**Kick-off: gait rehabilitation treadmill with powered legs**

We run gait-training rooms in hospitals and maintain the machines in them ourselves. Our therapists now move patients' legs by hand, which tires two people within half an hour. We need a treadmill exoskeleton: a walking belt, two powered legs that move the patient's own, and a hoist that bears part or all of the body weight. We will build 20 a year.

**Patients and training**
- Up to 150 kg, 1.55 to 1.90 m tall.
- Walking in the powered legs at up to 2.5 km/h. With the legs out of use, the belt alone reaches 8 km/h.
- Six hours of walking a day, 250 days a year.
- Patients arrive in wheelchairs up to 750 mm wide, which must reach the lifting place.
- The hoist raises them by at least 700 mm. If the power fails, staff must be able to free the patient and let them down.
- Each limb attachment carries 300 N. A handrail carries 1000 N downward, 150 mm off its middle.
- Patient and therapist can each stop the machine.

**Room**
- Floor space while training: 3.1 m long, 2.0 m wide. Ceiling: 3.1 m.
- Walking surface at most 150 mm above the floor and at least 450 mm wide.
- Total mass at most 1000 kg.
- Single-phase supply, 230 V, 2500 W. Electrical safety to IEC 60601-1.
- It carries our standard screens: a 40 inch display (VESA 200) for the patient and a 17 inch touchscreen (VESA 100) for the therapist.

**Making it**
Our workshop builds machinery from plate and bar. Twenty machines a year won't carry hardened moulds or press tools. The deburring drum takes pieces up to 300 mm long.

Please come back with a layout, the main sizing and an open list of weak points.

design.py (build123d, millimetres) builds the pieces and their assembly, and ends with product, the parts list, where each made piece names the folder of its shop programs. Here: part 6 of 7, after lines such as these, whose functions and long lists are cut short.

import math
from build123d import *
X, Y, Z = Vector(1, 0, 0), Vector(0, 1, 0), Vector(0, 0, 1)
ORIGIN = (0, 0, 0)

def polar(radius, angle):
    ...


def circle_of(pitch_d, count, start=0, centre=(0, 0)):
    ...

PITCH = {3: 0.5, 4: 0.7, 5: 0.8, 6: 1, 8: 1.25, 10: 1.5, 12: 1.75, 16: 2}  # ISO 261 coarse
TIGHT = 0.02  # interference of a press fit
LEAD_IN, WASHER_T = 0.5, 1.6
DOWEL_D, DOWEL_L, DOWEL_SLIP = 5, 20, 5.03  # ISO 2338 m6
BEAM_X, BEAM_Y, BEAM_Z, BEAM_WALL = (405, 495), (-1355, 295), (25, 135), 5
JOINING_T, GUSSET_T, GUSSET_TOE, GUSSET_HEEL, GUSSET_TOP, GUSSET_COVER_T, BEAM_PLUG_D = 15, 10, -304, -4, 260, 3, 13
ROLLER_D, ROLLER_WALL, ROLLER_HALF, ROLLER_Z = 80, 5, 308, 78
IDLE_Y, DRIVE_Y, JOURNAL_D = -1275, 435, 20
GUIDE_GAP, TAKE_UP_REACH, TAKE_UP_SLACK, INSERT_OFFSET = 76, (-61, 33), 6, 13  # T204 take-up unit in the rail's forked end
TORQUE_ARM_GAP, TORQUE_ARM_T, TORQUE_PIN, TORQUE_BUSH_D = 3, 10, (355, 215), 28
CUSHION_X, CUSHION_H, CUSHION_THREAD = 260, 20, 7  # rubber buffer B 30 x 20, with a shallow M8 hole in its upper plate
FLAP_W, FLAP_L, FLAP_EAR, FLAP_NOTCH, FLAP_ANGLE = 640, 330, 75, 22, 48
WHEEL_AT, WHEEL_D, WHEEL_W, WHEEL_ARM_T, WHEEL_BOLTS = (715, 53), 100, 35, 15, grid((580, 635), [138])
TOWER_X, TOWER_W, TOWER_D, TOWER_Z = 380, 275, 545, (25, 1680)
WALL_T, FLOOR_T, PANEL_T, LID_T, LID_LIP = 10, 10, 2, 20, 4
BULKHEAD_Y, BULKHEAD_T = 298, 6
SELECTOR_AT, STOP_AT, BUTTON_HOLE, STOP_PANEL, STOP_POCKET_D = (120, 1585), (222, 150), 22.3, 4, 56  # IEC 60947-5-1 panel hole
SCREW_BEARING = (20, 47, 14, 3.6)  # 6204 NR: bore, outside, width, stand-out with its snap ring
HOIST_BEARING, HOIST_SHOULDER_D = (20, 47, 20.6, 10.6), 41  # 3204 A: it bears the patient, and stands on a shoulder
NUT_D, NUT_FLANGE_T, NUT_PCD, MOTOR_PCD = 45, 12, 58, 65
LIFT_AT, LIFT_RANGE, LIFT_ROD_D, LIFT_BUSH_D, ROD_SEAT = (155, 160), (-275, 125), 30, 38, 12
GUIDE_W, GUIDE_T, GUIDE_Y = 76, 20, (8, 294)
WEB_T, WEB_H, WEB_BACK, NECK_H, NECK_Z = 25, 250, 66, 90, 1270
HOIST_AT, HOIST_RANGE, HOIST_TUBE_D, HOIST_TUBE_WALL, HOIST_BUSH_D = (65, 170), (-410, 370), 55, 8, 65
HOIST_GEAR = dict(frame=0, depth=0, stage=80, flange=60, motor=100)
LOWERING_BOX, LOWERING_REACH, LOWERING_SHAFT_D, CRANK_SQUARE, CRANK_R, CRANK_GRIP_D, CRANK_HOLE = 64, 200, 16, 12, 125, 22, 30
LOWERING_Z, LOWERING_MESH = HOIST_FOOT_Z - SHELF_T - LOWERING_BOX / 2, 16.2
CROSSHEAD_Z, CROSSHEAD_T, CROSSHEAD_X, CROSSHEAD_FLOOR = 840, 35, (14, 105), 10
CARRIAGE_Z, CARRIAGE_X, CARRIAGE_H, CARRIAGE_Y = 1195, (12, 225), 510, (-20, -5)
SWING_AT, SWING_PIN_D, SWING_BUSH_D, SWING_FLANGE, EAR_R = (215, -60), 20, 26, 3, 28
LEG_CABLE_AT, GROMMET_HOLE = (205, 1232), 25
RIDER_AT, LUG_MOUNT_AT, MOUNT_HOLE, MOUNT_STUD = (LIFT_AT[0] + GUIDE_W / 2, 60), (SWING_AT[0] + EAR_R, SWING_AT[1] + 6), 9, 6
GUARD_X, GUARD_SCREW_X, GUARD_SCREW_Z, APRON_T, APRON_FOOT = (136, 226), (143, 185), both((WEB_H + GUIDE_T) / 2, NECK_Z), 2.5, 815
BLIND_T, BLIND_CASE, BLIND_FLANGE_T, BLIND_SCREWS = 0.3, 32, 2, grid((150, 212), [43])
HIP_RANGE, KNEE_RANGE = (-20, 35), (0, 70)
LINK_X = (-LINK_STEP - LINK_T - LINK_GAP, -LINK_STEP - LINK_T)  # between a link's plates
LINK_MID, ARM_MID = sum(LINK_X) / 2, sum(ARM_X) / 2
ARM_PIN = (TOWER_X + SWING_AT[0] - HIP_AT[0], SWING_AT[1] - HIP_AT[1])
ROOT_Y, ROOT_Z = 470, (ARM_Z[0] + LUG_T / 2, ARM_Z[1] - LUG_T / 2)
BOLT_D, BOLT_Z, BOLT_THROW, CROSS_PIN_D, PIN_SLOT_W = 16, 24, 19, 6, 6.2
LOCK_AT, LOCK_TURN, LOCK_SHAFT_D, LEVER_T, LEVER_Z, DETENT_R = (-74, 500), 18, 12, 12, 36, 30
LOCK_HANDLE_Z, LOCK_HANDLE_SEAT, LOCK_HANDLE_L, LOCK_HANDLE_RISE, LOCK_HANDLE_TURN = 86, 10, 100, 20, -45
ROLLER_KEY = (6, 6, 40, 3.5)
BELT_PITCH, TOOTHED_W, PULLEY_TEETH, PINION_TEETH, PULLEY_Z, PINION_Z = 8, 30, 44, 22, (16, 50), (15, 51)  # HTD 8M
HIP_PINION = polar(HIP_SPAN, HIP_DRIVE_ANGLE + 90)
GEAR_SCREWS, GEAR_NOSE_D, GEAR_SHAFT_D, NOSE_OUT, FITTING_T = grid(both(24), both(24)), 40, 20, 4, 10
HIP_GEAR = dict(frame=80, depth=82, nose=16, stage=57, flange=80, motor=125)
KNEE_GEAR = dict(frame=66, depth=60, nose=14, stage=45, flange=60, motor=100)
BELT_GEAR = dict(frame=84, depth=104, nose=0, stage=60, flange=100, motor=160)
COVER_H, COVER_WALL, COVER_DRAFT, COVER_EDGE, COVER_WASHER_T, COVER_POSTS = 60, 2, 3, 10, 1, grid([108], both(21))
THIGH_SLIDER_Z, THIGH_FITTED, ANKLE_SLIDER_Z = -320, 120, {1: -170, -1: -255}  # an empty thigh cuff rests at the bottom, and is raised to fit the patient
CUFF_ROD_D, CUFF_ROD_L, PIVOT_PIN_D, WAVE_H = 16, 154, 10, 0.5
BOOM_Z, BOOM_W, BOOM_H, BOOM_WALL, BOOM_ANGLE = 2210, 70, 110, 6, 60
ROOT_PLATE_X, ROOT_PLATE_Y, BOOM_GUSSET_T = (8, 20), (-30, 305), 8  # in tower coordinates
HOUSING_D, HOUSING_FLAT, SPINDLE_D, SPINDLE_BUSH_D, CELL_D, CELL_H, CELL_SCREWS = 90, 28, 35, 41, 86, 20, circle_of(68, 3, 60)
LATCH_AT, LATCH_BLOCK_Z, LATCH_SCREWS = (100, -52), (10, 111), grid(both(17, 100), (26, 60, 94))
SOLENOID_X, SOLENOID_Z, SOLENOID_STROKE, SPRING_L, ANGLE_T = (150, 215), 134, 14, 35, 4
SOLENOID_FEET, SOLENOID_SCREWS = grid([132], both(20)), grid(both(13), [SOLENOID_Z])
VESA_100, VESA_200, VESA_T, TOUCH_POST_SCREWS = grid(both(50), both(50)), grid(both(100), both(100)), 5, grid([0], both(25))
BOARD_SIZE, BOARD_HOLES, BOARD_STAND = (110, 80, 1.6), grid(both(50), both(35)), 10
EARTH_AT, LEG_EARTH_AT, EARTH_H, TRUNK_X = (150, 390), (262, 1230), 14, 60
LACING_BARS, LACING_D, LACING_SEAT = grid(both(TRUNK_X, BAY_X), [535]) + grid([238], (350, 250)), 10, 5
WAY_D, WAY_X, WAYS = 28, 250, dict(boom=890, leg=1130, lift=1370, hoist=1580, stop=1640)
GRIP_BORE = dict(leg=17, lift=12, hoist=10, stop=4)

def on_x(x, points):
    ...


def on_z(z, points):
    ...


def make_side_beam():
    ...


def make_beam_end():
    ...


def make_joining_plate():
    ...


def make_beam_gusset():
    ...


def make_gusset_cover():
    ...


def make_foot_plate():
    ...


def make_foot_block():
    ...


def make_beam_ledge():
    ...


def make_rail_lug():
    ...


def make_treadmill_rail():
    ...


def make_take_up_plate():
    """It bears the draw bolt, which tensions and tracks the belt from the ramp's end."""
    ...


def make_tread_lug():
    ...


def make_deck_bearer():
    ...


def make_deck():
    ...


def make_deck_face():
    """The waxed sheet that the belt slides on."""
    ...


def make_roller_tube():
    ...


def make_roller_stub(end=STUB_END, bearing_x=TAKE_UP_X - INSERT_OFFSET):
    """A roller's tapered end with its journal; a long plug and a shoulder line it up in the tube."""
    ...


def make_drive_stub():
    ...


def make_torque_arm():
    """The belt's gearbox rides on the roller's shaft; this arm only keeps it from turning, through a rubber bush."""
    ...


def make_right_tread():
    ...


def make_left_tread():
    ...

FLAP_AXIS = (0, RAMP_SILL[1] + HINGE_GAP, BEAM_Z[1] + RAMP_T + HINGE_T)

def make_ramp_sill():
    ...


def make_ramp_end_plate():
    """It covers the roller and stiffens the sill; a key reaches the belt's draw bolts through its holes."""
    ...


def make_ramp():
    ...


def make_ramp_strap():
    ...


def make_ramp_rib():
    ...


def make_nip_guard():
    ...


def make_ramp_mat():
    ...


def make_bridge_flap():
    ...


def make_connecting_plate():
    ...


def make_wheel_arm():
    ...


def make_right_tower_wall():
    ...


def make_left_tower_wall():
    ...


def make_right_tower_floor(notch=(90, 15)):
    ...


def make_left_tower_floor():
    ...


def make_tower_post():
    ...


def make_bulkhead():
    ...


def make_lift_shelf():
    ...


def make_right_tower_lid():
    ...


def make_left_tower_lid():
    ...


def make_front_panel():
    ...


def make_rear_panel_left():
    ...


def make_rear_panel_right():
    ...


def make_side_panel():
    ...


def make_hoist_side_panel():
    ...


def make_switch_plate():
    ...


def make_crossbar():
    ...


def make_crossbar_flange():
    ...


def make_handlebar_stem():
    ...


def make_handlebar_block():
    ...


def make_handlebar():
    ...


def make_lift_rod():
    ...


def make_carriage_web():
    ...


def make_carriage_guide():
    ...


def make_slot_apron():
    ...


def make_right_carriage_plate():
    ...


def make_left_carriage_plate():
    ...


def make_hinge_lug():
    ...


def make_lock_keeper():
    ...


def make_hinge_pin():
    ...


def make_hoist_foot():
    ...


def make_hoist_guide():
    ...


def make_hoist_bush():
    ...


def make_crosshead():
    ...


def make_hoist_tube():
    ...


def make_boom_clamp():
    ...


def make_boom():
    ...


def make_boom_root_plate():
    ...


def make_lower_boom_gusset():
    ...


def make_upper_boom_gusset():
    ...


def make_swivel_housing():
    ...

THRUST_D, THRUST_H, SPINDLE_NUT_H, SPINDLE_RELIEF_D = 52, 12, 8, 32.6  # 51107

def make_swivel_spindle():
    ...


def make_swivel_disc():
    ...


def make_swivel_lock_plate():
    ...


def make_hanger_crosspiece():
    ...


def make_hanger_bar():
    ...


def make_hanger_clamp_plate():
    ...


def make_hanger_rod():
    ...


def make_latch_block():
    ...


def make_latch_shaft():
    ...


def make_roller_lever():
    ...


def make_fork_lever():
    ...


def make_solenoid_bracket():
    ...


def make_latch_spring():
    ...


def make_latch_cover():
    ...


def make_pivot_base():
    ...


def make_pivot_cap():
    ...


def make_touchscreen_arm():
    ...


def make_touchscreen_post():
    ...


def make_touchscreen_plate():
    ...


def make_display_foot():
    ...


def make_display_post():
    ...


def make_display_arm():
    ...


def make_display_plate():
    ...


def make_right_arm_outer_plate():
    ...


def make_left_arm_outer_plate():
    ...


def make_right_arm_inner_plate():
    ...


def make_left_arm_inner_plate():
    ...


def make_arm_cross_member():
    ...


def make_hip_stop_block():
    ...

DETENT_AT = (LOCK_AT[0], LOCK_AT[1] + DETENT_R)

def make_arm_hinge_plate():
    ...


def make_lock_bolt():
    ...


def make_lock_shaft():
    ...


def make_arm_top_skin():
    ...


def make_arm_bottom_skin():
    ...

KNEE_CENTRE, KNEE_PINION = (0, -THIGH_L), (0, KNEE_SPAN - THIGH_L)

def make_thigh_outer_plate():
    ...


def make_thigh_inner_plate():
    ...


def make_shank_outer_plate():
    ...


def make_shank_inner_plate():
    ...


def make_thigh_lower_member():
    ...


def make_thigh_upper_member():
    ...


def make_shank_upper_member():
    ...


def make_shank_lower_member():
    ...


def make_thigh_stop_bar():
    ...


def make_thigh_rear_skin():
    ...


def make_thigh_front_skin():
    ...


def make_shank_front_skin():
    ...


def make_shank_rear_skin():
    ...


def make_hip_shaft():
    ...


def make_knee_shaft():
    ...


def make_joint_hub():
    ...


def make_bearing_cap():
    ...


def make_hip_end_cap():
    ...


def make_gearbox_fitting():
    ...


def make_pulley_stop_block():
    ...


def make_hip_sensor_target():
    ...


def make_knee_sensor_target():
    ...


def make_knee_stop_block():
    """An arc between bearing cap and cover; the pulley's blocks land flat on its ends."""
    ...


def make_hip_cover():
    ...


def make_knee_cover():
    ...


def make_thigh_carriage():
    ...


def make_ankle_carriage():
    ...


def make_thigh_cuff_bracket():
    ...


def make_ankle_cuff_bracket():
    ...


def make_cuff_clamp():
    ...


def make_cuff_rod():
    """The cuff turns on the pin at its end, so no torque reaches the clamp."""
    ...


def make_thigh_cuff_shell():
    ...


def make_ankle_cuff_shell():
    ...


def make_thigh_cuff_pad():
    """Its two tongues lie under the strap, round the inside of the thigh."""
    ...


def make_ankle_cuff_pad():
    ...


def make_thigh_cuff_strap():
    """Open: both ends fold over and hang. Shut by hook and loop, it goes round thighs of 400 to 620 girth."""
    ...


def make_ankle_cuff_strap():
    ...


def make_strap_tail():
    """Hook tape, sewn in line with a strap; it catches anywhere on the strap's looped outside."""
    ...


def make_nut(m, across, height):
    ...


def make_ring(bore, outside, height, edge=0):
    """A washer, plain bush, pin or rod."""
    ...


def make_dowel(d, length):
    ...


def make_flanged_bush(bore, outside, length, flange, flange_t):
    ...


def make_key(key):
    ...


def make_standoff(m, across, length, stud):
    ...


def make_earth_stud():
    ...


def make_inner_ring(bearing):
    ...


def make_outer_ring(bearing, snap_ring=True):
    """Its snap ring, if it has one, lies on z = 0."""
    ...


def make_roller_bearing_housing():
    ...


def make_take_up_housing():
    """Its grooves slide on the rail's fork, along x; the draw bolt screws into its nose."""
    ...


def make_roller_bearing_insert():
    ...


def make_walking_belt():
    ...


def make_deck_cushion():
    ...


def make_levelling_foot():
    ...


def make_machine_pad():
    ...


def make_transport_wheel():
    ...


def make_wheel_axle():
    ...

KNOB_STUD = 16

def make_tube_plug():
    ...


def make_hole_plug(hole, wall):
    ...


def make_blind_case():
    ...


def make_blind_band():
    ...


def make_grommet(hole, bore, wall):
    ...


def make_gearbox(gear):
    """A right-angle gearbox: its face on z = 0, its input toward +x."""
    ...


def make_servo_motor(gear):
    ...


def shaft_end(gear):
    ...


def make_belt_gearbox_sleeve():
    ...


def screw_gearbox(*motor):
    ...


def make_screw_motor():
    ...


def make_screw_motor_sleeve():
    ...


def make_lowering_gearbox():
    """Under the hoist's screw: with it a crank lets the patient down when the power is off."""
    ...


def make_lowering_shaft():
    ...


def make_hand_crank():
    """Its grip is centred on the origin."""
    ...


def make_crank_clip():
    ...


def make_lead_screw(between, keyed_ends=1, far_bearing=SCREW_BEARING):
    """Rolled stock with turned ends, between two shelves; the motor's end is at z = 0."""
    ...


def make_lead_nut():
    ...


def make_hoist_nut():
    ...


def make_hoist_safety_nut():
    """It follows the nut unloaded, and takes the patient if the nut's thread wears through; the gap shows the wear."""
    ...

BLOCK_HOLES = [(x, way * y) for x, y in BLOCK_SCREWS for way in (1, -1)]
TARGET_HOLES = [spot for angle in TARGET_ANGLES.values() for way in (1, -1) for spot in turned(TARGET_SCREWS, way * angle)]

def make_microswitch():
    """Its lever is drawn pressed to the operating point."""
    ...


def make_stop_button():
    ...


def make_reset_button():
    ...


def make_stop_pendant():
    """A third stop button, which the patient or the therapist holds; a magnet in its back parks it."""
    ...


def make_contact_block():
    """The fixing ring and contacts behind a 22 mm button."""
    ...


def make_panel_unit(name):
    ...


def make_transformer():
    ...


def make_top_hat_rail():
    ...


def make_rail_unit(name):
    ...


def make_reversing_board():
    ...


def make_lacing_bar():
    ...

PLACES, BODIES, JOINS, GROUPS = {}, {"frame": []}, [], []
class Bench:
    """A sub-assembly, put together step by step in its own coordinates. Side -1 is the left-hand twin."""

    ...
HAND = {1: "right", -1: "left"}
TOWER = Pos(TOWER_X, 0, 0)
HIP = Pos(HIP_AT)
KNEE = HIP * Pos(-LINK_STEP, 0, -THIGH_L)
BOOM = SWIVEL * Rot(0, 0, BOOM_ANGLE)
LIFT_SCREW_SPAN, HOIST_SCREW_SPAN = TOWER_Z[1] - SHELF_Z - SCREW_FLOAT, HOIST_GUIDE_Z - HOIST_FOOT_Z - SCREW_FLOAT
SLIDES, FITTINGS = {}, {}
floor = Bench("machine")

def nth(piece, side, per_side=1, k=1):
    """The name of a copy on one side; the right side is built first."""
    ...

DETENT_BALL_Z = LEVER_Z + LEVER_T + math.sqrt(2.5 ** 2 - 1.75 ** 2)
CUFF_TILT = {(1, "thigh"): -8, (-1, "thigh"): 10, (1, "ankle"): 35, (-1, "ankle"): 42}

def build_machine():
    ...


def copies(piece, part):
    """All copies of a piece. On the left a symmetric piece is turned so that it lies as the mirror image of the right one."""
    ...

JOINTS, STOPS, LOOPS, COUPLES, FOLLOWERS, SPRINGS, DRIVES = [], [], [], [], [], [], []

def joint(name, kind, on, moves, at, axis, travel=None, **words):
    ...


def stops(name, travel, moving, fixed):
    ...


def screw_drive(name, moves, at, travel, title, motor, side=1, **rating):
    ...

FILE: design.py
def leg_motion(side):
    hand = HAND[side]
    tower, hip, knee = (Bench(hand, frame, side) for frame in (TOWER, HIP, KNEE))
    arm, carriage = f"{hand} arm", f"{hand} carriage"
    screw_drive(f"{hand} lift", carriage, tower.point((*LIFT_AT, NECK_Z)), LIFT_RANGE, "Lift", "Lift motor", side, rated=2700, peak=5000, speed=20)
    blind = [tower.point((sum(GUARD_X) / 2, GUIDE_Y[0], z)) for z in (TOWER_Z[1] - BLIND_CASE, GUARD_SCREW_Z[1])]
    SPRINGS.append({"copy": nth("Blind band", side), "from": ["frame", blind[0]], "to": [carriage, blind[1]]})  # it winds on a sprung roller
    joint(f"{hand} swing", "hinge", carriage, arm, tower.point((*SWING_AT, CARRIAGE_Z)), Z * side, (0, 90), after={f"{hand} lock": LOCK_TURN})
    stops(f"{hand} swing", (0, 90), [nth("Arm hinge plate", side, 2)] * 2, [f"{hand.title()} carriage plate-1"] * 2)
    joint(f"{hand} lock", "hinge", arm, f"{hand} lock handle", hip.point((*LOCK_AT, ROOT_Z[1])), Z * -side, (0, LOCK_TURN),
          holds_by=[nth("Detent ball", side), nth("Fork lever", side)])
    stops(f"{hand} lock", (0, LOCK_TURN), [nth("Fork lever", side)] * 2, [nth("Lock stop pin", side, 2, k) for k in (1, 2)])
    joint(f"{hand} bolt", "slide", arm, f"{hand} bolt", hip.point((ARM_MID, ARM_PIN[1], BOLT_Z)), X * side, (0, BOLT_THROW))
    LOOPS.append({"between": [f"{hand} lock handle", f"{hand} bolt"], "type": "slot", "axis": list(Z),
                  "at": hip.point((LOCK_AT[0] - BOLT_THROW / 2, ARM_PIN[1], LEVER_Z + LEVER_T / 2)), "along": hip.way(polar(1, 90 + LOCK_TURN / 2))})
    joint(f"{hand} detent", "slide", arm, f"{hand} detent ball", hip.point((*DETENT_AT, DETENT_BALL_Z)), Z, (0, 1.5))
    FOLLOWERS.append({"joint": f"{hand} detent", "between": [nth("Detent ball", side), nth("Fork lever", side)], "toward": -1})
    for name, on, moves, bench, axis, travel, pinion, rating in (
            ("hip", arm, f"{hand} thigh", hip, X, HIP_RANGE, HIP_PINION, dict(rated=90, peak=150, speed=150)),
            ("knee", f"{hand} thigh", f"{hand} shank", knee, -X, KNEE_RANGE, KNEE_PINION, dict(rated=58, peak=100, speed=360))):
        k, title = 1 + (name == "knee"), name.title()
        joint(f"{hand} {name}", "hinge", on, moves, bench.point((LINK_MID, 0, 0)), axis, travel)
        joint(f"{hand} {name} pinion", "hinge", on, f"{hand} {name} pinion", hip.point((LINK_X[1], *pinion)), axis)
        COUPLES.append({"follows": f"{hand} {name} pinion", "drive": f"{hand} {name}", "belt": nth(f"{title} belt", side),
                        "between": [nth("Drive pulley", side, 2, k), nth("Joint pulley", side, 2, k)]})
        DRIVES.append({"joint": f"{hand} {name}", "by": [nth(f"{title} gearbox", side), nth(f"{title} gearbox shaft", side)], **rating})
    for kind in ("thigh", "ankle"):
        slide, name = SLIDES[side, kind], f"{hand} {kind}"
        link = slide["link"]
        joint(f"{name} slide", "slide", link.body, f"{name} slider", link.point((*slide["guide"], slide["z"])), Z, slide["travel"])
        stops(f"{name} slide", slide["travel"], [slide["carriage"]] * 2, slide["ends"][::-1])
        joint(f"{name} width", "slide", f"{name} slider", f"{name} rod", slide["rod_at"], X * side, slide["width"], holds_by=[slide["knob"], slide["rod"]])
        stops(f"{name} width", slide["width"], slide["width_stops"], [slide["clamp"]] * 2)
        joint(f"{name} tilt", "hinge", f"{name} rod", f"{name} cuff", slide["pivot_at"], X, holds_by=slide["friction"], after={f"{hand} thigh slide": THIGH_FITTED})
    joint(f"{hand} transport wheel", "hinge", "frame", f"{hand} wheel", tower.point((WALL_T + WHEEL_ARM_T + 20, *WHEEL_AT)), X)


def machine_motion():
    for side in HAND:
        leg_motion(side)
    screw_drive("hoist", "hoist", (TOWER_X + HOIST_AT[0], HOIST_AT[1], CROSSHEAD_Z), HOIST_RANGE, "Hoist", "Hoist gearbox", rated=4500, peak=6500, speed=30)
    joint("hand lowering", "hinge", "frame", "lowering shaft", (TOWER_X + HOIST_AT[0] + 25, HOIST_AT[1], LOWERING_Z), X)
    COUPLES.append({"follows": "hand lowering", "drive": "hoist screw", "ratio": 0.5, "unit": True, "between": ["Lowering shaft-1", "Lowering gearbox sleeve-1"]})
    boom = Bench("boom", BOOM)
    joint("swivel", "hinge", "hoist", "hanger", boom.point((0, 0, BOOM_H / 2)), Z, after={"solenoid": SOLENOID_STROKE})
    joint("solenoid", "slide", "hoist", "plunger", boom.point((SOLENOID_X[0], 0, SOLENOID_Z)), boom.way(-X), (0, SOLENOID_STROKE))
    joint("latch", "hinge", "hoist", "latch", boom.point((*LATCH_AT, BOOM_H / 2)), Z)
    LOOPS.append({"between": ["latch", "plunger"], "type": "slot", "axis": list(Z), "along": boom.way(Y),
                  "at": boom.point((LATCH_AT[0], 0, LATCH_BLOCK_Z[1] + LEVER_T / 2))})
    SPRINGS.append({"copy": "Latch spring-1", "from": ["hoist", boom.point((SOLENOID_X[1], 0, SOLENOID_Z))],
                    "to": ["plunger", boom.point((SOLENOID_X[1] + SPRING_L, 0, SOLENOID_Z))]})
    # Rated at the open end of the stroke, where the spring asks 14 N; the pull rises faster than the spring's 27 N as the gap shuts.
    DRIVES.append({"joint": "solenoid", "by": ["Solenoid-1", "Solenoid plunger-1"], "rated": 20, "peak": 30, "speed": 200})
    joint("belt", "hinge", "frame", "drive roller", (0, DRIVE_Y, ROLLER_Z), X)
    joint("idle roller", "hinge", "frame", "idle roller", (0, IDLE_Y, ROLLER_Z), X)
    COUPLES.append({"follows": "idle roller", "drive": "belt", "between": ["Roller tube-1", "Roller tube-2"], "belt": "Walking belt-1"})
    DRIVES.append({"joint": "belt", "by": ["Belt gearbox-1", "Belt gearbox sleeve-1"], "rated": 22, "peak": 60, "speed": 3800})  # 10 km/h
    joint("flap", "hinge", "frame", "flap", FLAP_AXIS, X, (-FLAP_ANGLE, 180 - FLAP_ANGLE),
          holds_by=["Friction hinge fixed leaf-1", "Friction hinge moving leaf-1"])
    stops("flap", (-FLAP_ANGLE, 180 - FLAP_ANGLE), ["Bridge flap-1", "Friction hinge moving leaf-1"], ["Right tread-1", "Friction hinge fixed leaf-1"])


GAIT = [(25, 4), (14, 15), (0, 6), (-14, 12), (4, 58), (27, 36)]  # hip and knee through one stride
STRIDE_TURN = 1320  # of the drive roller


def training_session():
    heights = {"right thigh slide": THIGH_FITTED, "left thigh slide": THIGH_FITTED, "left ankle slide": ANKLE_SLIDER_Z[1] - ANKLE_SLIDER_Z[-1]}
    upright = {f"{HAND[side]} {kind} tilt": -tilt for (side, kind), tilt in CUFF_TILT.items()}
    show = [{"move": heights, "seconds": 0.4}, {"move": upright, "seconds": 0.3}, {"move": {"hoist": -150, "right lift": -180, "left lift": -180}, "seconds": 1}]
    for k in range(2 * len(GAIT)):
        (right_hip, right_knee), (left_hip, left_knee) = GAIT[k % len(GAIT)], GAIT[(k + len(GAIT) // 2) % len(GAIT)]
        show.append({"move": {"right hip": right_hip, "right knee": right_knee, "left hip": left_hip, "left knee": left_knee,
                              "belt": (k + 1) * STRIDE_TURN / len(GAIT)}, "seconds": 0.33, "steady": True})
    return show + [{"move": {f"{hand} {name}": 0 for hand in HAND.values() for name in ("hip", "knee")}, "seconds": 0.5},
                   {"move": {"right lock": LOCK_TURN, "left lock": LOCK_TURN, "solenoid": SOLENOID_STROKE}, "seconds": 0.4},
                   {"move": {"right swing": 70, "left swing": 70, "swivel": 90, "hoist": 250}, "seconds": 1.4}]


# ================================================================ pieces
STEEL, STRONG_STEEL, SHAFT_STEEL, STAINLESS = "mild steel S235", "structural steel S355", "steel C45", "stainless steel 304"
ALUMINIUM, SHEET_ALUMINIUM = "aluminium 6061-T6", "aluminium 5052-H32"
WHITE, GREY, BLACK, ORANGE = "#e8e6de paint", "#8e979e paint", "#17191f paint", "#e0381a plastic"


def made(material, finish, *names, **words):
    return {name: {"folder": name.lower().replace(" ", "_").replace("-", "_"), "material": material, "finish": finish, **words} for name in names}


def bought(name, finish, grams, material="steel", **words):
    return {"bought": name, "finish": finish, "material": material, "grams": grams, **words}


def threads(points, way, m, depth, male=False, pitch=None):
    return [{"male": male, "d": m, "pitch": pitch or PITCH[m], "from": list(point), "to": list(Vector(point) + way * depth)} for point in points]


def standard_screws():
    """Every screw in metal goes in with medium thread lock."""
    standards = {"Cap": "ISO4762", "Button": "ISO7380", "Countersunk": "ISO10642", "Set": "ISO4026"}
    return {name: {"bought": f"{standards[name.split()[0]]} {name.split()[-1]}"} for name in PLACES if " screw M" in name}


def gear_motor(title, name, grams, gear):
    case, motor, output = (bought(name, finish, mass) for finish, mass in zip(("aluminium", "black paint", "bright steel"), grams))
    if gear["nose"]:
        case["threads"], output["threads"] = threads(on_z(0, GEAR_SCREWS), -Z, 6, 20), threads([(0, 0, shaft_end(gear))], -Z, 6, 16)
    return {f"{title} gearbox": case, f"{title} servo motor": motor, f"{title} gearbox {'shaft' if gear['nose'] else 'sleeve'}": output}


def lead_screw(title, name, grams):
    return {f"{title} screw": bought(name, "bright steel", grams), f"{title} nut": bought(name, "bronze", 650, "bronze")}


def screw_motor(piece, name, finish, grams):
    return {piece: bought(name, finish, grams, threads=threads(on_z(0, circle_of(MOTOR_PCD, 4, 45)), -Z, 6, 14)), f"{piece} sleeve": bought(name, "bright steel", 180)}


def panel_button(head, contacts, name, colour):
    return {head: bought(name, colour, 30, "PA6", threads=threads([ORIGIN], -Z, 22, 13, True, 1.5)),
            contacts: bought(f"fixing ring and contact blocks for {name}", "grey plastic", 32, "PA6", threads=threads([(0, 0, -STOP_PANEL)], -Z, 22, 10, pitch=1.5))}


MADE = {
    **made(STEEL, WHITE, "Side beam", "Beam end", "Joining plate", "Beam gusset", "Gusset cover", "Beam ledge", "Foot plate", "Foot block", "Connecting plate",
           "Right tower wall", "Left tower wall", "Tower post", "Bulkhead", "Lift shelf", "Hoist foot", "Wheel arm",
           "Rear panel right", "Rear panel left", "Side panel", "Hoist side panel", "Crossbar", "Crossbar flange", "Boom", "Boom root plate",
           "Lower boom gusset", "Upper boom gusset", "Swivel housing", "Latch cover", "Display foot", "Display post", "Display arm", "Display plate"),
    **made(STEEL, WHITE, "Right tower floor", threads=threads(on_z(0, LACING_BARS), Z, LACING_D, FLOOR_T)),
    **made(STEEL, WHITE, "Left tower floor", threads=threads([(-x, y, 0) for x, y in LACING_BARS], Z, LACING_D, FLOOR_T)),
    **made(STEEL, BLACK, "Treadmill rail", "Rail lug", "Tread lug", "Take-up plate", "Hanger rod", "Swivel disc", "Touchscreen plate"),
    **made(STEEL, GREY, "Hanger bar", "Hanger clamp plate"),
    **made(STEEL, "zinc steel", "Roller tube", "Roller stub", "Drive stub", "Carriage web", "Carriage guide", "Hinge lug", "Lock keeper", "Arm hinge plate",
           "Hoist guide", "Swivel lock plate", "Roller lever", "Fork lever", "Hip stop block", "Pulley stop block", "Knee stop block", "Hip sensor target",
           "Knee sensor target", "Torque arm"),
    **made(STRONG_STEEL, WHITE, "Handlebar stem"),
    **made(STRONG_STEEL, BLACK, "Swivel spindle"),
    **made(STRONG_STEEL, "chrome", "Hoist tube"),
    **made("hardened shaft steel", "ground steel", "Lift rod"),
    **made("alloy steel 42CrMo4", "nickel", "Cuff rod"),
    **made(SHAFT_STEEL, "blackened steel", "Hip shaft", "Knee shaft", "Joint hub", "Hinge pin", "Latch shaft"),
    **made(STAINLESS, "stainless steel", "Front panel", "Handlebar", "Arm top skin", "Arm bottom skin", "Thigh rear skin", "Thigh front skin",
           "Shank rear skin", "Shank front skin", "Lock bolt", "Lock shaft", "Slot apron"),
    **made(ALUMINIUM, "aluminium", "Deck bearer", "Right tread", "Left tread", "Crosshead", "Boom clamp", "Hanger crosspiece", "Solenoid bracket",
           "Latch block", "Handlebar block", "Switch plate", "Touchscreen arm", "Touchscreen post", "Right arm outer plate", "Left arm outer plate",
           "Right arm inner plate", "Left arm inner plate", "Arm cross member", "Thigh outer plate", "Thigh inner plate", "Thigh upper member",
           "Thigh lower member", "Thigh stop bar", "Shank outer plate", "Shank inner plate", "Shank upper member", "Shank lower member",
           "Bearing cap", "Hip end cap", "Gearbox fitting", "Thigh carriage", "Ankle carriage", "Thigh cuff bracket", "Ankle cuff bracket", "Cuff clamp",
           "Nip guard"),
    **made(ALUMINIUM, "aluminium", "Lacing bar", threads=threads([ORIGIN], Z, LACING_D, FLOOR_T + 2, True)),
    **made(ALUMINIUM, WHITE, "Right tower lid", "Left tower lid"),
    **made(ALUMINIUM, GREY, "Right carriage plate", "Left carriage plate"),
    **made(ALUMINIUM, BLACK, "Pivot base", "Pivot cap"),
    **made(SHEET_ALUMINIUM, "aluminium", "Ramp", "Ramp rib", "Ramp sill", "Ramp end plate", "Ramp strap"),
    **made(SHEET_ALUMINIUM, BLACK, "Bridge flap"),
    **made("phosphor bronze", "bronze", "Hoist bush"),
    **made("spring steel", "bright steel", "Latch spring", "Balance spring", "Raised balance spring"),
    **made("plywood", "plywood", "Deck"),
    **made("phenolic laminate", "black plastic", "Deck face"),
    **made("rubber", "black rubber", "Ramp mat"),
    **made("ABS", ORANGE, "Hip cover", "Knee cover"),
    **made("PA12", "black plastic", "Thigh cuff shell", "Ankle cuff shell"),
    **made("foam", "black foam", "Thigh cuff pad", "Ankle cuff pad"),
    **made("fabric", "black fabric", "Thigh cuff strap", "Ankle cuff strap", "Strap tail"),
    **made("FR4", "green plastic", "Reversing board"),
}

HOIST_SCREW = "lead screw Tr30x6 x 1090 with turned ends, flanged bronze nut and safety nut"
HOIST_MOTOR = "AC servo gear motor 230 V 400 W, output 12 N m, 300 rpm, with absolute encoder and hollow-shaft planetary gearbox 10:1"
LOWERING_GEAR = "bevel gearbox 2:1, 20 N m, with a keyed hollow shaft 14 and a long shaft 16 with square end"
BOUGHT = {
    **gear_motor("Hip", "AC servo gear motor 230 V 750 W, output 46 N m, 150 rpm, with absolute encoder and right-angle planetary gearbox 20:1",
                 (4600, 2600, 280), HIP_GEAR),
    **gear_motor("Knee", "AC servo gear motor 230 V 400 W, output 30 N m, 120 rpm, with absolute encoder and right-angle planetary gearbox 25:1",
                 (2100, 1300, 280), KNEE_GEAR),
    **gear_motor("Belt", "AC servo gear motor 230 V 1500 W, output 22 N m, 640 rpm, with encoder and hollow-shaft bevel gearbox 5:1", (5500, 5100, 650), BELT_GEAR),
    **lead_screw("Lift", "lead screw Tr30x6 x 940 with turned ends and flanged bronze nut", 4300),
    **screw_motor("Lift motor", "planetary gear motor 24 V 200 W, 200 rpm, 7 N m, hollow keyed output, with encoder", "black paint", 3900),
    **lead_screw("Hoist", HOIST_SCREW, 4850),
    "Hoist safety nut": bought(HOIST_SCREW, "bronze", 250, "bronze"),
    **screw_motor("Hoist gearbox", HOIST_MOTOR, "aluminium", 1900),
    "Hoist servo motor": bought(HOIST_MOTOR, "black paint", 1300),
    **screw_motor("Lowering gearbox", LOWERING_GEAR, "aluminium", 800),
    "Lowering shaft": bought(LOWERING_GEAR, "bright steel", 320),
    "Hand crank": bought("hand crank 125 with a square socket 12", "black paint", 420),
    "Crank clip": bought("tool clip for 22 with M4 stud", "black plastic", 7, "PA6", threads=threads([ORIGIN], -Y, 4, 8, True)),
    "Crank hole plug": bought("ribbed hole plug 30, flat head 34", "white plastic", 2, "LDPE"),
    "Beam plug": bought("ribbed hole plug 13, flat head 17", "black plastic", 0.7, "LDPE"),
    "Spindle cap": bought("push-on nut cap 52 x 23", "white plastic", 12, "LDPE"),
    "Edge trim": bought("rubber edge trim for 6 mm, 10 x 17 x 328", "black rubber", 48, "rubber"),
    "Stop pendant": bought("hand-held mushroom stop button, latching, 2 NC, with magnet and 3 m lead", "yellow plastic", 190, "ABS"),
    **panel_button("Reset button", "Reset contacts", "flush push button for a 22 hole, 1 NO", "blue plastic"),
    **panel_button("Emergency stop button", "Emergency stop contacts", "mushroom stop button 40 mm for a 22 hole, latching, 2 NC", "red plastic"),
    **panel_button("Height selector rocker", "Height selector contacts", "flat rocker switch 22 mm, up-off-down, spring return", "black plastic"),
    "Joint bearing outer ring": bought("ball bearing 6206-2RS NR, 30 x 62 x 16, with snap ring", "bright steel", 140),
    "Joint bearing inner ring": bought("ball bearing 6206-2RS NR, 30 x 62 x 16, with snap ring", "bright steel", 70),
    "Screw bearing outer ring": bought("ball bearing 6204-2RS NR, 20 x 47 x 14, with snap ring", "bright steel", 75),
    "Screw bearing inner ring": bought("ball bearing 6204-2RS NR, 20 x 47 x 14, with snap ring", "bright steel", 35),
    "Hoist bearing outer ring": bought("double-row angular contact ball bearing 3204 A-2RS, 20 x 47 x 20.6", "bright steel", 105),
    "Hoist bearing inner ring": bought("double-row angular contact ball bearing 3204 A-2RS, 20 x 47 x 20.6", "bright steel", 55),
    "Roller bearing housing": bought("two-bolt flange bearing UCFL204, bore 20", "green paint", 390, "cast iron"),
    "Roller bearing insert": bought("two-bolt flange bearing UCFL204, bore 20", "bright steel", 72),
    "Take-up housing": bought("take-up bearing unit T204, bore 20, tapped M12", "green paint", 620, "cast iron",
                              threads=threads([(TAKE_UP_REACH[0], 0, INSERT_OFFSET + 2)], X, 12, 14)),
    "Take-up insert": bought("take-up bearing unit T204, bore 20, tapped M12", "bright steel", 72),
    "Torque arm bush": bought("bonded rubber bush with steel sleeves 10 x 28 x 16", "black rubber", 35),
    "Thrust bearing housing washer": bought("axial ball bearing 51107 with cage, 35 x 52 x 12", "bright steel", 40),
    "Thrust bearing shaft washer": bought("axial ball bearing 51107 with cage, 35 x 52 x 12", "bright steel", 40),
    "Linear ball bush": bought("self-aligning linear ball bush 16 x 26 x 36, ten ball tracks, 2200 N", "ground steel", 30),
    "Thigh guide rod": bought("hardened and ground shaft 16 h6 x 278", "ground steel", 439),
    "Ankle guide rod": bought("hardened and ground shaft 16 h6 x 295", "ground steel", 466),
    "Thigh spring rod": bought("hardened and ground shaft 8 h6 x 278", "ground steel", 110),
    "Ankle spring rod": bought("hardened and ground shaft 8 h6 x 295", "ground steel", 116),
    "Lift bush": bought("flanged sintered bronze bush 30 x 38 x 30", "bronze", 100, "sintered bronze"),
    "Hinge bush": bought("flanged sintered bronze bush 20 x 26 x 20", "bronze", 35, "sintered bronze"),
    "Swivel bush": bought("sintered bronze bush 35 x 41 x 25", "bronze", 60, "sintered bronze"),
    "Joint pulley": bought("timing pulley HTD 8M, 44 teeth, 30 mm belt, with taper bush 1210-25", "blackened steel", 1900,
                           threads=threads(on_z(PULLEY_Z[0], BLOCK_HOLES), Z, 6, 12) + threads(on_z(PULLEY_Z[0], TARGET_HOLES), Z, 5, 12)),
    "Taper bush": bought("timing pulley HTD 8M, 44 teeth, 30 mm belt, with taper bush 1210-25", "bright steel", 210),
    "Drive pulley": bought("timing pulley HTD 8M, 22 teeth, 30 mm belt, flanged, bore 20 with keyway", "blackened steel", 460),
    "Hip belt": bought("timing belt 8M, 30 wide, carbon cords, endless, 680 long, 85 teeth", "black rubber", 110, "rubber"),
    "Knee belt": bought("timing belt 8M, 30 wide, carbon cords, endless, 600 long, 75 teeth", "black rubber", 100, "rubber"),
    "Walking belt": bought("endless treadmill belt, PVC on polyester, 600 x 3678 x 2", "#343233 rubber", 5300, "rubber"),
    "Joint key": bought("parallel key DIN6885 A 8 x 7 x 28", "bright steel", 12),
    "Roller key": bought("parallel key DIN6885 A 6 x 6 x 40", "bright steel", 11),
    "Lock washer": bought("lock washer MB6", "bright steel", 8),
    "Joint lock nut": bought("slotted lock nut KM6, M30x1.5", "bright steel", 43, threads=threads([ORIGIN], Z, 30, 7, pitch=1.5)),
    "Spindle lock nut": bought("slotted lock nut KM7, M35x1.5", "bright steel", 65, threads=threads([ORIGIN], Z, SPINDLE_D, SPINDLE_NUT_H, pitch=1.5)),
    "Thin nut M16": {"bought": "ISO4035 M16"},
    "Nut M8": {"bought": "ISO4032 M8"},
    "Nut M4": {"bought": "ISO4032 M4"},
    "Dowel": {"bought": "ISO2338 5x20"},
    "Lid dowel": {"bought": "ISO2338 5x30"},
    "Cross pin": {"bought": "ISO2338 6x50"},
    "Lock stop pin": bought("slotted spring pin, heavy, 6 x 28", "blackened steel", 4, "spring steel"),
    "Plunger pin": {"bought": "ISO2338 6x28"},
    "Shaft end washer": bought("shaft end washer 6.4 x 30 x 3", "zinc steel", 16),
    "Large washer": bought("large washer 6.4 x 20 x 1.6", "zinc steel", 3.5),
    "Swivel washer": bought("nylon washer 35.5 x 56 x 3", "white plastic", 5, "PA6"),
    "Cover washer": bought("rubber washer 5.3 x 11 x 1", "black rubber", 0.1, "rubber"),
    "Lock shim": bought("nylon washer 12.2 x 22 x 1.9", "white plastic", 0.6, "PA6"),
    "Cover standoff": bought("hexagon standoff M5 x 60, male-female", "zinc steel", 25,
                             threads=threads([ORIGIN], -Z, 5, 8, True) + threads([(0, 0, COVER_H)], -Z, 5, 12)),
    "Board standoff": bought("hexagon standoff M3 x 10, male-female", "brass", 2, "brass",
                             threads=threads([ORIGIN], -Z, 3, 6, True) + threads([(0, 0, BOARD_STAND)], -Z, 3, 7)),
    "Earth stud": bought("earth stud M5 with hexagon collar", "brass", 8, "brass",
                         threads=threads([ORIGIN], -Z, 5, BULKHEAD_T, True) + threads([(0, 0, EARTH_H)], Z, 5, 10, True)),
    "Earth tab": bought("projection-weld earth tab 6.3 x 0.8", "bright steel", 1.6),
    "Nut M5": {"bought": "ISO4032 M5"},
    "Lock handle rod": bought("gear lever handle 14 x 100, M12, with ball knob 35", "zinc steel", 115,
                              threads=threads([(0, 0, LOCK_HANDLE_SEAT)], -Z, 12, 12, True)),
    "Ball knob": bought("gear lever handle 14 x 100, M12, with ball knob 35", "black plastic", 28, "bakelite"),
    "Star knob": bought("six-lobe knob 40 with M8 x 16 stud", "black plastic", 26, threads=threads([ORIGIN], -Z, 8, KNOB_STUD, True)),
    "Ramp knob": bought("six-lobe knob 25 with M5 x 16 stud", "black plastic", 9, threads=threads([ORIGIN], -Z, 5, KNOB_STUD, True)),
    "Detent body": bought("ball plunger M8 x 16, socket, steel, 15 to 30 N", "blackened steel", 4, threads=threads([ORIGIN], Z, 8, 16, True)),
    "Detent ball": bought("ball plunger M8 x 16, socket, steel, 15 to 30 N", "bright steel", 0.5),
    "Wave washer": bought("wave spring washer 10.5 x 20 x 0.25, 1.5 free, 80 N at 0.5", "bright steel", 0.5, "spring steel"),
    "Shank bumper": bought("pressure-sensitive safety bumper 115 x 84 x 20 on a base plate, 1 NC, 24 V 0.5 A, with lead", "#8d918c rubber", 150, "rubber"),
    "Deck cushion": bought("rubber buffer B 30 x 20, M8", "black rubber", 40, "rubber",
                           threads=threads([ORIGIN], -Z, 8, 20, True) + threads([(0, 0, CUSHION_H)], -Z, 8, CUSHION_THREAD)),
    "Levelling foot": bought("levelling foot M16, base 70, 1000 kg", "zinc steel", 420, threads=threads([(0, 0, 36)], Z, 16, 64, True)),
    "Machine pad": bought("machine foot 80 x 25 with M10 stud, 1000 kg", "black plastic", 600, threads=threads([(0, 0, TOWER_Z[0])], Z, 10, FLOOR_T, True)),
    "Transport wheel": bought("polyurethane wheel 100 x 35, bore 16, 350 kg", "dark grey plastic", 330, "PA6"),
    "Wheel axle": bought("shoulder screw ISO 7379 16 x 40, M12", "blackened steel", 110, threads=threads([ORIGIN], -Z, 12, 18, True)),
    "Friction hinge fixed leaf": bought("torque hinge 56 x 56, 3 N m, for M5", "aluminium", 85, "zinc"),
    "Friction hinge moving leaf": bought("torque hinge 56 x 56, 3 N m, for M5", "black paint", 70, "zinc"),
    "Blind case": bought("spring roller cover in a case, steel band 90 wide, pull-out 600", "aluminium", 190, "aluminium"),
    "Blind band": bought("spring roller cover in a case, steel band 90 wide, pull-out 600", "stainless steel", 55, "stainless spring steel 301", flexible=True),
    "Tube plug": bought("round tube plug 30 x 5", "grey plastic", 6, "LDPE"),
    "Buckle stalk": bought("seat-belt buckle on a webbing stalk with anchor plate, 15 kN", "black plastic", 170),
    "Buckle button": bought("seat-belt buckle on a webbing stalk with anchor plate, 15 kN", "#b8402c plastic", 2, "ABS"),
    "Latch roller": bought("cam follower KR19, 19 x 11, M8 stud", "bright steel", 29, threads=threads([(0, 0, 10)], Z, 8, 10, True)),
    "Solenoid": bought("tubular push solenoid 24 V 30 W, 38 x 65, stroke 14", "zinc steel", 400, threads=threads(on_x(SOLENOID_X[0], SOLENOID_SCREWS), X, 4, 10)),
    "Solenoid plunger": bought("tubular push solenoid 24 V 30 W, 38 x 65, stroke 14", "bright steel", 160,
                               threads=threads([(SOLENOID_X[1] + SPRING_L, 0, SOLENOID_Z)], -X, 6, 14)),
    "Load cell": bought("through-hole load cell 5 kN, 2 mV/V", "stainless steel", 480, "stainless steel"),
    **{name: bought("flat inductive proximity sensor 24 V PNP, 2.5 mm", "black plastic", 8, "PBT") for name in ("Proximity sensor", "Lock switch")},
    **{name: bought("sealed V3 microswitch with lever and leads, 5 A 250 V", "black plastic", 8, "PBT") for name in ("Lift limit switch", "Hoist limit switch")},
    "Touchscreen": bought("17 inch touchscreen monitor, USB-C, 15 W, VESA 100", "#a9aeb0 plastic", 3900, "ABS", threads=threads(on_z(0, VESA_100), Z, 4, 12)),
    "Touchscreen glass": bought("17 inch touchscreen monitor, USB-C, 15 W, VESA 100", "#48586a plastic", 400, "LCD panel"),
    "Display": bought("40 inch display 230 V 90 W, HDMI, VESA 200", "black plastic", 9500, "ABS", threads=threads(on_z(0, VESA_200), Z, 6, 12)),
    "Display glass": bought("40 inch display 230 V 90 W, HDMI, VESA 200", "#0b0b10 plastic", 2400, "LCD panel"),
    "Speaker bar": bought("40 inch display 230 V 90 W, HDMI, VESA 200", "#a9aeb0 plastic", 500, "ABS"),
    "Servo drive": bought("servo drive 230 V, 8 A, 20 A peak, EtherCAT, with two-channel safe torque off", "dark grey paint", 1400, "aluminium"),
    "Computer": bought("fanless computer 24 V 45 W with motion card", "grey paint", 2400, "aluminium"),
    "Power supply": bought("enclosed power supply 24 V 480 W, 20 A, current-limiting", "aluminium", 1300, "aluminium"),
    "Control supply": bought("enclosed power supply 24 V 150 W, 6.3 A", "aluminium", 600, "aluminium"),
    "Transformer": bought("medical isolating transformer 115/230 V to 230 V, 2500 VA", "dark grey paint", 19000),
    "Breaker": bought("two-pole circuit breaker 230 V, D13", "light grey plastic", 220, "PA6"),
    "Contactor": bought("three-pole contactor 25 A, coil 24 V with suppressor, with mirror contact", "grey plastic", 420, "PA6"),
    "Safety relay": bought("configurable two-channel safety relay 24 V with monitored reset and delayed outputs", "yellow plastic", 190, "PA6"),
    "Bus module": bought("EtherCAT module 24 V with outputs, encoder counters and a load-cell input", "light grey plastic", 300, "PC"),
    "Terminal block": bought("row of bridged and fused rail terminals 6 mm2, 41 A", "grey plastic", 450, "PA6"),
    "Top-hat rail": bought("top-hat rail EN 60715 35 x 7.5 x 220", "zinc steel", 75),
    "Mains inlet": bought("IEC C20 inlet with mains filter, 16 A 250 V", "black plastic", 130, "PA6"),
    "Bulkhead grommet": bought("rubber grommet for a 28 hole, bore 23, wall 6", "black rubber", 3, "rubber"),
    "Wall grommet": bought("rubber grommet for a 28 hole, bore 23, wall 10", "black rubber", 4, "rubber"),
    "Panel grommet": bought("rubber grommet for a 28 hole, bore 23, wall 2", "black rubber", 2, "rubber"),
    "Carriage grommet": bought("split strain-relief grommet for a 25 hole, bore 17, wall 13", "black rubber", 6, "rubber"),
    "Arm grommet": bought("split strain-relief grommet for a 25 hole, bore 17, wall 1", "black rubber", 3, "rubber"),
    "Tube grommet": bought("split strain-relief grommet for a 25 hole, bore 8, wall 8", "black rubber", 6, "rubber"),
    **{f"Split grommet {bore}": bought(f"split strain-relief grommet for a 28 hole, bore {bore}, wall 6", "black rubber", 6, "rubber") for bore in GRIP_BORE.values()},
    "Lead grommet": bought("split strain-relief grommet for an 8 hole, bore 3.3", "black rubber", 0.6, "rubber"),
    **{name: bought(f"{kind} with M4 stud", "black plastic", 3, "PA6", threads=threads([ORIGIN], -Z, 4, MOUNT_STUD, True)) for name, kind in (
        ("Screwed tie mount", "cable tie mount 19 x 19"), ("Tall tie mount", "stand-off cable tie mount 19 x 19 x 20"),
        ("Cable clip", "locking stand-off cable clip for 12 mm"))},
    "Tie mount": bought("self-adhesive cable tie mount 19 x 19", "black plastic", 1, "PA6"),
}


if __name__ == "__main__":
    build_machine()
    machine_motion()
    assembly = Compound(children=[
        *copies("Roller tube", make_roller_tube()),  # Roller tube
        *copies("Roller stub", make_roller_stub()),  # Roller stub
        *copies("Drive stub", make_drive_stub()),  # Drive stub
        *copies("Deck", make_deck()),  # Deck
        *copies("Deck face", make_deck_face()),  # Deck face
        *copies("Deck bearer", make_deck_bearer()),  # Deck bearer
        *copies("Treadmill rail", make_treadmill_rail()),  # Treadmill rail
        *copies("Rail lug", make_rail_lug()),  # Rail lug
        *copies("Tread lug", make_tread_lug()),  # Tread lug
        *copies("Take-up plate", make_take_up_plate()),  # Take-up plate
        *copies("Torque arm", make_torque_arm()),  # Torque arm
        *copies("Side beam", make_side_beam()),  # Side beam
        *copies("Beam end", make_beam_end()),  # Beam end
        *copies("Joining plate", make_joining_plate()),  # Joining plate
        *copies("Beam gusset", make_beam_gusset()),  # Beam gusset
        *copies("Gusset cover", make_gusset_cover()),  # Gusset cover
        *copies("Beam ledge", make_beam_ledge()),  # Beam ledge
        *copies("Foot plate", make_foot_plate()),  # Foot plate
        *copies("Foot block", make_foot_block()),  # Foot block
        *copies("Right tower wall", make_right_tower_wall()),  # Right tower wall
        *copies("Right tower floor", make_right_tower_floor()),  # Right tower floor
        *copies("Bulkhead", make_bulkhead()),  # Bulkhead
        *copies("Tower post", make_tower_post()),  # Tower post
        *copies("Lift shelf", make_lift_shelf()),  # Lift shelf
        *copies("Hoist foot", make_hoist_foot()),  # Hoist foot
        *copies("Wheel arm", make_wheel_arm()),  # Wheel arm
        *copies("Crosshead", make_crosshead()),  # Crosshead
        *copies("Hoist guide", make_hoist_guide()),  # Hoist guide
        *copies("Hoist bush", make_hoist_bush()),  # Hoist bush
        *copies("Hoist tube", make_hoist_tube()),  # Hoist tube
        *copies("Carriage web", make_carriage_web()),  # Carriage web
        *copies("Carriage guide", make_carriage_guide()),  # Carriage guide
        *copies("Lift rod", make_lift_rod()),  # Lift rod
        *copies("Reversing board", make_reversing_board()),  # Reversing board
        *copies("Lacing bar", make_lacing_bar()),  # Lacing bar
        *copies("Right tower lid", make_right_tower_lid()),  # Right tower lid
        *copies("Left tower wall", make_left_tower_wall()),  # Left tower wall
        *copies("Left tower floor", make_left_tower_floor()),  # Left tower floor
        *copies("Left tower lid", make_left_tower_lid()),  # Left tower lid
        *copies("Right tread", make_right_tread()),  # Right tread
        *copies("Left tread", make_left_tread()),  # Left tread
        *copies("Connecting plate", make_connecting_plate()),  # Connecting plate
        *copies("Crossbar", make_crossbar()),  # Crossbar
        *copies("Crossbar flange", make_crossbar_flange()),  # Crossbar flange
        *copies("Handlebar stem", make_handlebar_stem()),  # Handlebar stem
        *copies("Handlebar block", make_handlebar_block()),  # Handlebar block
        *copies("Handlebar", make_handlebar()),  # Handlebar
        *copies("Slot apron", make_slot_apron()),  # Slot apron
        *copies("Front panel", make_front_panel()),  # Front panel
        *copies("Switch plate", make_switch_plate()),  # Switch plate
        *copies("Right carriage plate", make_right_carriage_plate()),  # Right carriage plate
        *copies("Hinge lug", make_hinge_lug()),  # Hinge lug
        *copies("Left carriage plate", make_left_carriage_plate()),  # Left carriage plate
        *copies("Thigh outer plate", make_thigh_outer_plate()),  # Thigh outer plate
        *copies("Gearbox fitting", make_gearbox_fitting()),  # Gearbox fitting
        *copies("Knee stop block", make_knee_stop_block()),  # Knee stop block
        *copies("Thigh stop bar", make_thigh_stop_bar()),  # Thigh stop bar
        *copies("Joint hub", make_joint_hub()),  # Joint hub
        *copies("Thigh carriage", make_thigh_carriage()),  # Thigh carriage
        *copies("Thigh upper member", make_thigh_upper_member()),  # Thigh upper member
        *copies("Thigh lower member", make_thigh_lower_member()),  # Thigh lower member
        *copies("Hip shaft", make_hip_shaft()),  # Hip shaft
        *copies("Shank outer plate", make_shank_outer_plate()),  # Shank outer plate
        *copies("Ankle carriage", make_ankle_carriage()),  # Ankle carriage
        *copies("Shank upper member", make_shank_upper_member()),  # Shank upper member
        *copies("Shank lower member", make_shank_lower_member()),  # Shank lower member
        *copies("Knee shaft", make_knee_shaft()),  # Knee shaft
        *copies("Right arm outer plate", make_right_arm_outer_plate()),  # Right arm outer plate
        *copies("Arm cross member", make_arm_cross_member()),  # Arm cross member
        *copies("Arm hinge plate", make_arm_hinge_plate()),  # Arm hinge plate
        *copies("Lock shaft", make_lock_shaft()),  # Lock shaft
        *copies("Fork lever", make_fork_lever()),  # Fork lever
        *copies("Lock bolt", make_lock_bolt()),  # Lock bolt
        *copies("Hip stop block", make_hip_stop_block()),  # Hip stop block
        *copies("Thigh inner plate", make_thigh_inner_plate()),  # Thigh inner plate
        *copies("Shank inner plate", make_shank_inner_plate()),  # Shank inner plate
        *copies("Right arm inner plate", make_right_arm_inner_plate()),  # Right arm inner plate
        *copies("Hip end cap", make_hip_end_cap()),  # Hip end cap
        *copies("Bearing cap", make_bearing_cap()),  # Bearing cap
        *copies("Hip sensor target", make_hip_sensor_target()),  # Hip sensor target
        *copies("Knee sensor target", make_knee_sensor_target()),  # Knee sensor target
        *copies("Pulley stop block", make_pulley_stop_block()),  # Pulley stop block
        *copies("Arm bottom skin", make_arm_bottom_skin()),  # Arm bottom skin
        *copies("Hinge pin", make_hinge_pin()),  # Hinge pin
        *copies("Lock keeper", make_lock_keeper()),  # Lock keeper
        *copies("Left arm outer plate", make_left_arm_outer_plate()),  # Left arm outer plate
        *copies("Left arm inner plate", make_left_arm_inner_plate()),  # Left arm inner plate
        *copies("Rear panel right", make_rear_panel_right()),  # Rear panel right
        *copies("Rear panel left", make_rear_panel_left()),  # Rear panel left
        *copies("Boom", make_boom()),  # Boom
        *copies("Boom root plate", make_boom_root_plate()),  # Boom root plate

        *copies("Lower boom gusset", make_lower_boom_gusset()),  # Lower boom gusset
        *copies("Upper boom gusset", make_upper_boom_gusset()),  # Upper boom gusset
        *copies("Swivel housing", make_swivel_housing()),  # Swivel housing
        *copies("Latch block", make_latch_block()),  # Latch block
        *copies("Latch shaft", make_latch_shaft()),  # Latch shaft
        *copies("Roller lever", make_roller_lever()),  # Roller lever
        *copies("Solenoid bracket", make_solenoid_bracket()),  # Solenoid bracket
        *copies("Latch spring", make_latch_spring()),  # Latch spring
        *copies("Hanger crosspiece", make_hanger_crosspiece()),  # Hanger crosspiece
        *copies("Swivel lock plate", make_swivel_lock_plate()),  # Swivel lock plate
        *copies("Swivel disc", make_swivel_disc()),  # Swivel disc
        *copies("Swivel spindle", make_swivel_spindle()),  # Swivel spindle
        *copies("Hanger bar", make_hanger_bar()),  # Hanger bar
        *copies("Hanger clamp plate", make_hanger_clamp_plate()),  # Hanger clamp plate
        *copies("Hanger rod", make_hanger_rod()),  # Hanger rod
        *copies("Boom clamp", make_boom_clamp()),  # Boom clamp
        *copies("Pivot base", make_pivot_base()),  # Pivot base
        *copies("Touchscreen arm", make_touchscreen_arm()),  # Touchscreen arm
        *copies("Pivot cap", make_pivot_cap()),  # Pivot cap
        *copies("Touchscreen post", make_touchscreen_post()),  # Touchscreen post
        *copies("Touchscreen plate", make_touchscreen_plate()),  # Touchscreen plate
        *copies("Display foot", make_display_foot()),  # Display foot
        *copies("Display post", make_display_post()),  # Display post
        *copies("Display arm", make_display_arm()),  # Display arm
        *copies("Display plate", make_display_plate()),  # Display plate
        *copies("Latch cover", make_latch_cover()),  # Latch cover
        *copies("Shank rear skin", make_shank_rear_skin()),  # Shank rear skin
        *copies("Shank front skin", make_shank_front_skin()),  # Shank front skin
        *copies("Thigh rear skin", make_thigh_rear_skin()),  # Thigh rear skin
        *copies("Thigh front skin", make_thigh_front_skin()),  # Thigh front skin
        *copies("Arm top skin", make_arm_top_skin()),  # Arm top skin
        *copies("Hip cover", make_hip_cover()),  # Hip cover
        *copies("Knee cover", make_knee_cover()),  # Knee cover
        *copies("Side panel", make_side_panel()),  # Side panel
        *copies("Hoist side panel", make_hoist_side_panel()),  # Hoist side panel
        *copies("Thigh cuff bracket", make_thigh_cuff_bracket()),  # Thigh cuff bracket
        *copies("Cuff clamp", make_cuff_clamp()),  # Cuff clamp
        *copies("Thigh cuff shell", make_thigh_cuff_shell()),  # Thigh cuff shell
        *copies("Cuff rod", make_cuff_rod()),  # Cuff rod
        *copies("Wave washer", make_ring(PIVOT_PIN_D + 0.5, 20, WAVE_H)),  # Wave washer
        *copies("Thigh cuff pad", make_thigh_cuff_pad()),  # Thigh cuff pad
        *copies("Thigh cuff strap", make_thigh_cuff_strap()),  # Thigh cuff strap
        *copies("Strap tail", make_strap_tail()),  # Strap tail
        *copies("Ankle cuff bracket", make_ankle_cuff_bracket()),  # Ankle cuff bracket
        *copies("Ankle cuff shell", make_ankle_cuff_shell()),  # Ankle cuff shell
        *copies("Ankle cuff pad", make_ankle_cuff_pad()),  # Ankle cuff pad
        *copies("Ankle cuff strap", make_ankle_cuff_strap()),  # Ankle cuff strap
        *copies("Ramp", make_ramp()),  # Ramp
        *copies("Ramp rib", make_ramp_rib()),  # Ramp rib
        *copies("Ramp sill", make_ramp_sill()),  # Ramp sill
        *copies("Ramp end plate", make_ramp_end_plate()),  # Ramp end plate
        *copies("Ramp strap", make_ramp_strap()),  # Ramp strap
        *copies("Nip guard", make_nip_guard()),  # Nip guard
        *copies("Ramp mat", make_ramp_mat()),  # Ramp mat
        *copies("Bridge flap", make_bridge_flap()),  # Bridge flap
        *copies("Deck cushion", make_deck_cushion()),  # Deck cushion
        *copies("Roller bearing housing", make_roller_bearing_housing()),  # Roller bearing housing
        *copies("Roller bearing insert", make_roller_bearing_insert()),  # Roller bearing insert
        *copies("Take-up housing", make_take_up_housing()),  # Take-up housing
        *copies("Take-up insert", make_roller_bearing_insert()),  # Take-up insert
        *copies("Torque arm bush", make_ring(10.2, TORQUE_BUSH_D + 2 * TIGHT, TORQUE_ARM_T + 2 * TORQUE_ARM_GAP, LEAD_IN)),  # Torque arm bush
        *copies("Beam plug", make_hole_plug(BEAM_PLUG_D, BEAM_WALL)),  # Beam plug
        *copies("Nut M8", make_nut(8, 13, 6.8)),  # Nut M8
        *copies("Walking belt", make_walking_belt()),  # Walking belt
        *copies("Roller key", make_key(ROLLER_KEY)),  # Roller key
        *copies("Levelling foot", make_levelling_foot()),  # Levelling foot
        *copies("Thin nut M16", make_nut(16, 24, 8)),  # Thin nut M16
        *copies("Machine pad", make_machine_pad()),  # Machine pad
        *copies("Transport wheel", make_transport_wheel()),  # Transport wheel
        *copies("Wheel axle", make_wheel_axle()),  # Wheel axle
        *copies("Tube grommet", make_grommet(GROMMET_HOLE, 8, BOOM_GUSSET_T)),  # Tube grommet
        *copies("Hoist screw", make_lead_screw(HOIST_SCREW_SPAN, 2, HOIST_BEARING)),  # Hoist screw
        *copies("Hoist nut", make_hoist_nut()),  # Hoist nut
        *copies("Hoist safety nut", make_hoist_safety_nut()),  # Hoist safety nut
        *copies("Hoist gearbox", screw_gearbox()),  # Hoist gearbox
        *copies("Hoist servo motor", make_servo_motor(HOIST_GEAR)),  # Hoist servo motor
        *copies("Hoist gearbox sleeve", make_screw_motor_sleeve()),  # Hoist gearbox sleeve
        *copies("Lowering gearbox", make_lowering_gearbox()),  # Lowering gearbox
        *copies("Lowering gearbox sleeve", make_screw_motor_sleeve()),  # Lowering gearbox sleeve
        *copies("Lowering shaft", make_lowering_shaft()),  # Lowering shaft
        *copies("Hand crank", make_hand_crank()),  # Hand crank
        *copies("Crank clip", make_crank_clip()),  # Crank clip
        *copies("Crank hole plug", make_hole_plug(CRANK_HOLE, PANEL_T)),  # Crank hole plug
        *copies("Screw bearing outer ring", make_outer_ring(SCREW_BEARING)),  # Screw bearing outer ring
        *copies("Screw bearing inner ring", make_inner_ring(SCREW_BEARING)),  # Screw bearing inner ring
        *copies("Hoist bearing outer ring", make_outer_ring(HOIST_BEARING, snap_ring=False)),  # Hoist bearing outer ring
        *copies("Hoist bearing inner ring", make_inner_ring(HOIST_BEARING)),  # Hoist bearing inner ring
        *copies("Hoist limit switch", make_microswitch()),  # Hoist limit switch
        *copies("Lift bush", make_flanged_bush(LIFT_ROD_D, LIFT_BUSH_D, 30, 46, 4)),  # Lift bush
        *copies("Dowel", make_dowel(DOWEL_D, DOWEL_L)),  # Dowel
        *copies("Lid dowel", make_dowel(DOWEL_D, LID_T + DOWEL_L / 2)),  # Lid dowel
        *copies("Lift screw", make_lead_screw(LIFT_SCREW_SPAN)),  # Lift screw
        *copies("Lift nut", make_lead_nut()),  # Lift nut
        *copies("Lift motor", make_screw_motor()),  # Lift motor
        *copies("Lift motor sleeve", make_screw_motor_sleeve()),  # Lift motor sleeve
        *copies("Lift limit switch", make_microswitch()),  # Lift limit switch
        *copies("Servo drive", make_panel_unit("Servo drive")),  # Servo drive
        *copies("Power supply", make_panel_unit("Power supply")),  # Power supply
        *copies("Control supply", make_panel_unit("Control supply")),  # Control supply
        *copies("Top-hat rail", make_top_hat_rail()),  # Top-hat rail
        *copies("Terminal block", make_rail_unit("Terminal block")),  # Terminal block
        *copies("Breaker", make_rail_unit("Breaker")),  # Breaker
        *copies("Contactor", make_rail_unit("Contactor")),  # Contactor
        *copies("Safety relay", make_rail_unit("Safety relay")),  # Safety relay
        *copies("Bus module", make_rail_unit("Bus module")),  # Bus module
        *copies("Board standoff", make_standoff(3, 5.5, BOARD_STAND, 6)),  # Board standoff
        *copies("Transformer", make_transformer()),  # Transformer
        *copies("Earth stud", make_earth_stud()),  # Earth stud
        *copies("Bulkhead grommet", make_grommet(WAY_D, 23, BULKHEAD_T)),  # Bulkhead grommet
        *copies("Wall grommet", make_grommet(WAY_D, 23, WALL_T)),  # Wall grommet
        *copies("Emergency stop button", make_stop_button()),  # Emergency stop button
        *copies("Emergency stop contacts", make_contact_block()),  # Emergency stop contacts
        *copies("Reset button", make_reset_button()),  # Reset button
        *copies("Reset contacts", make_contact_block()),  # Reset contacts
        *copies("Stop pendant", make_stop_pendant()),  # Stop pendant
        *copies("Belt gearbox", make_gearbox(BELT_GEAR)),  # Belt gearbox
        *copies("Belt servo motor", make_servo_motor(BELT_GEAR)),  # Belt servo motor
        *copies("Belt gearbox sleeve", make_belt_gearbox_sleeve()),  # Belt gearbox sleeve
        *copies("Computer", make_panel_unit("Computer")),  # Computer
        *copies("Tube plug", make_tube_plug()),  # Tube plug
        *copies("Blind case", make_blind_case()),  # Blind case
        *copies("Blind band", make_blind_band()),  # Blind band
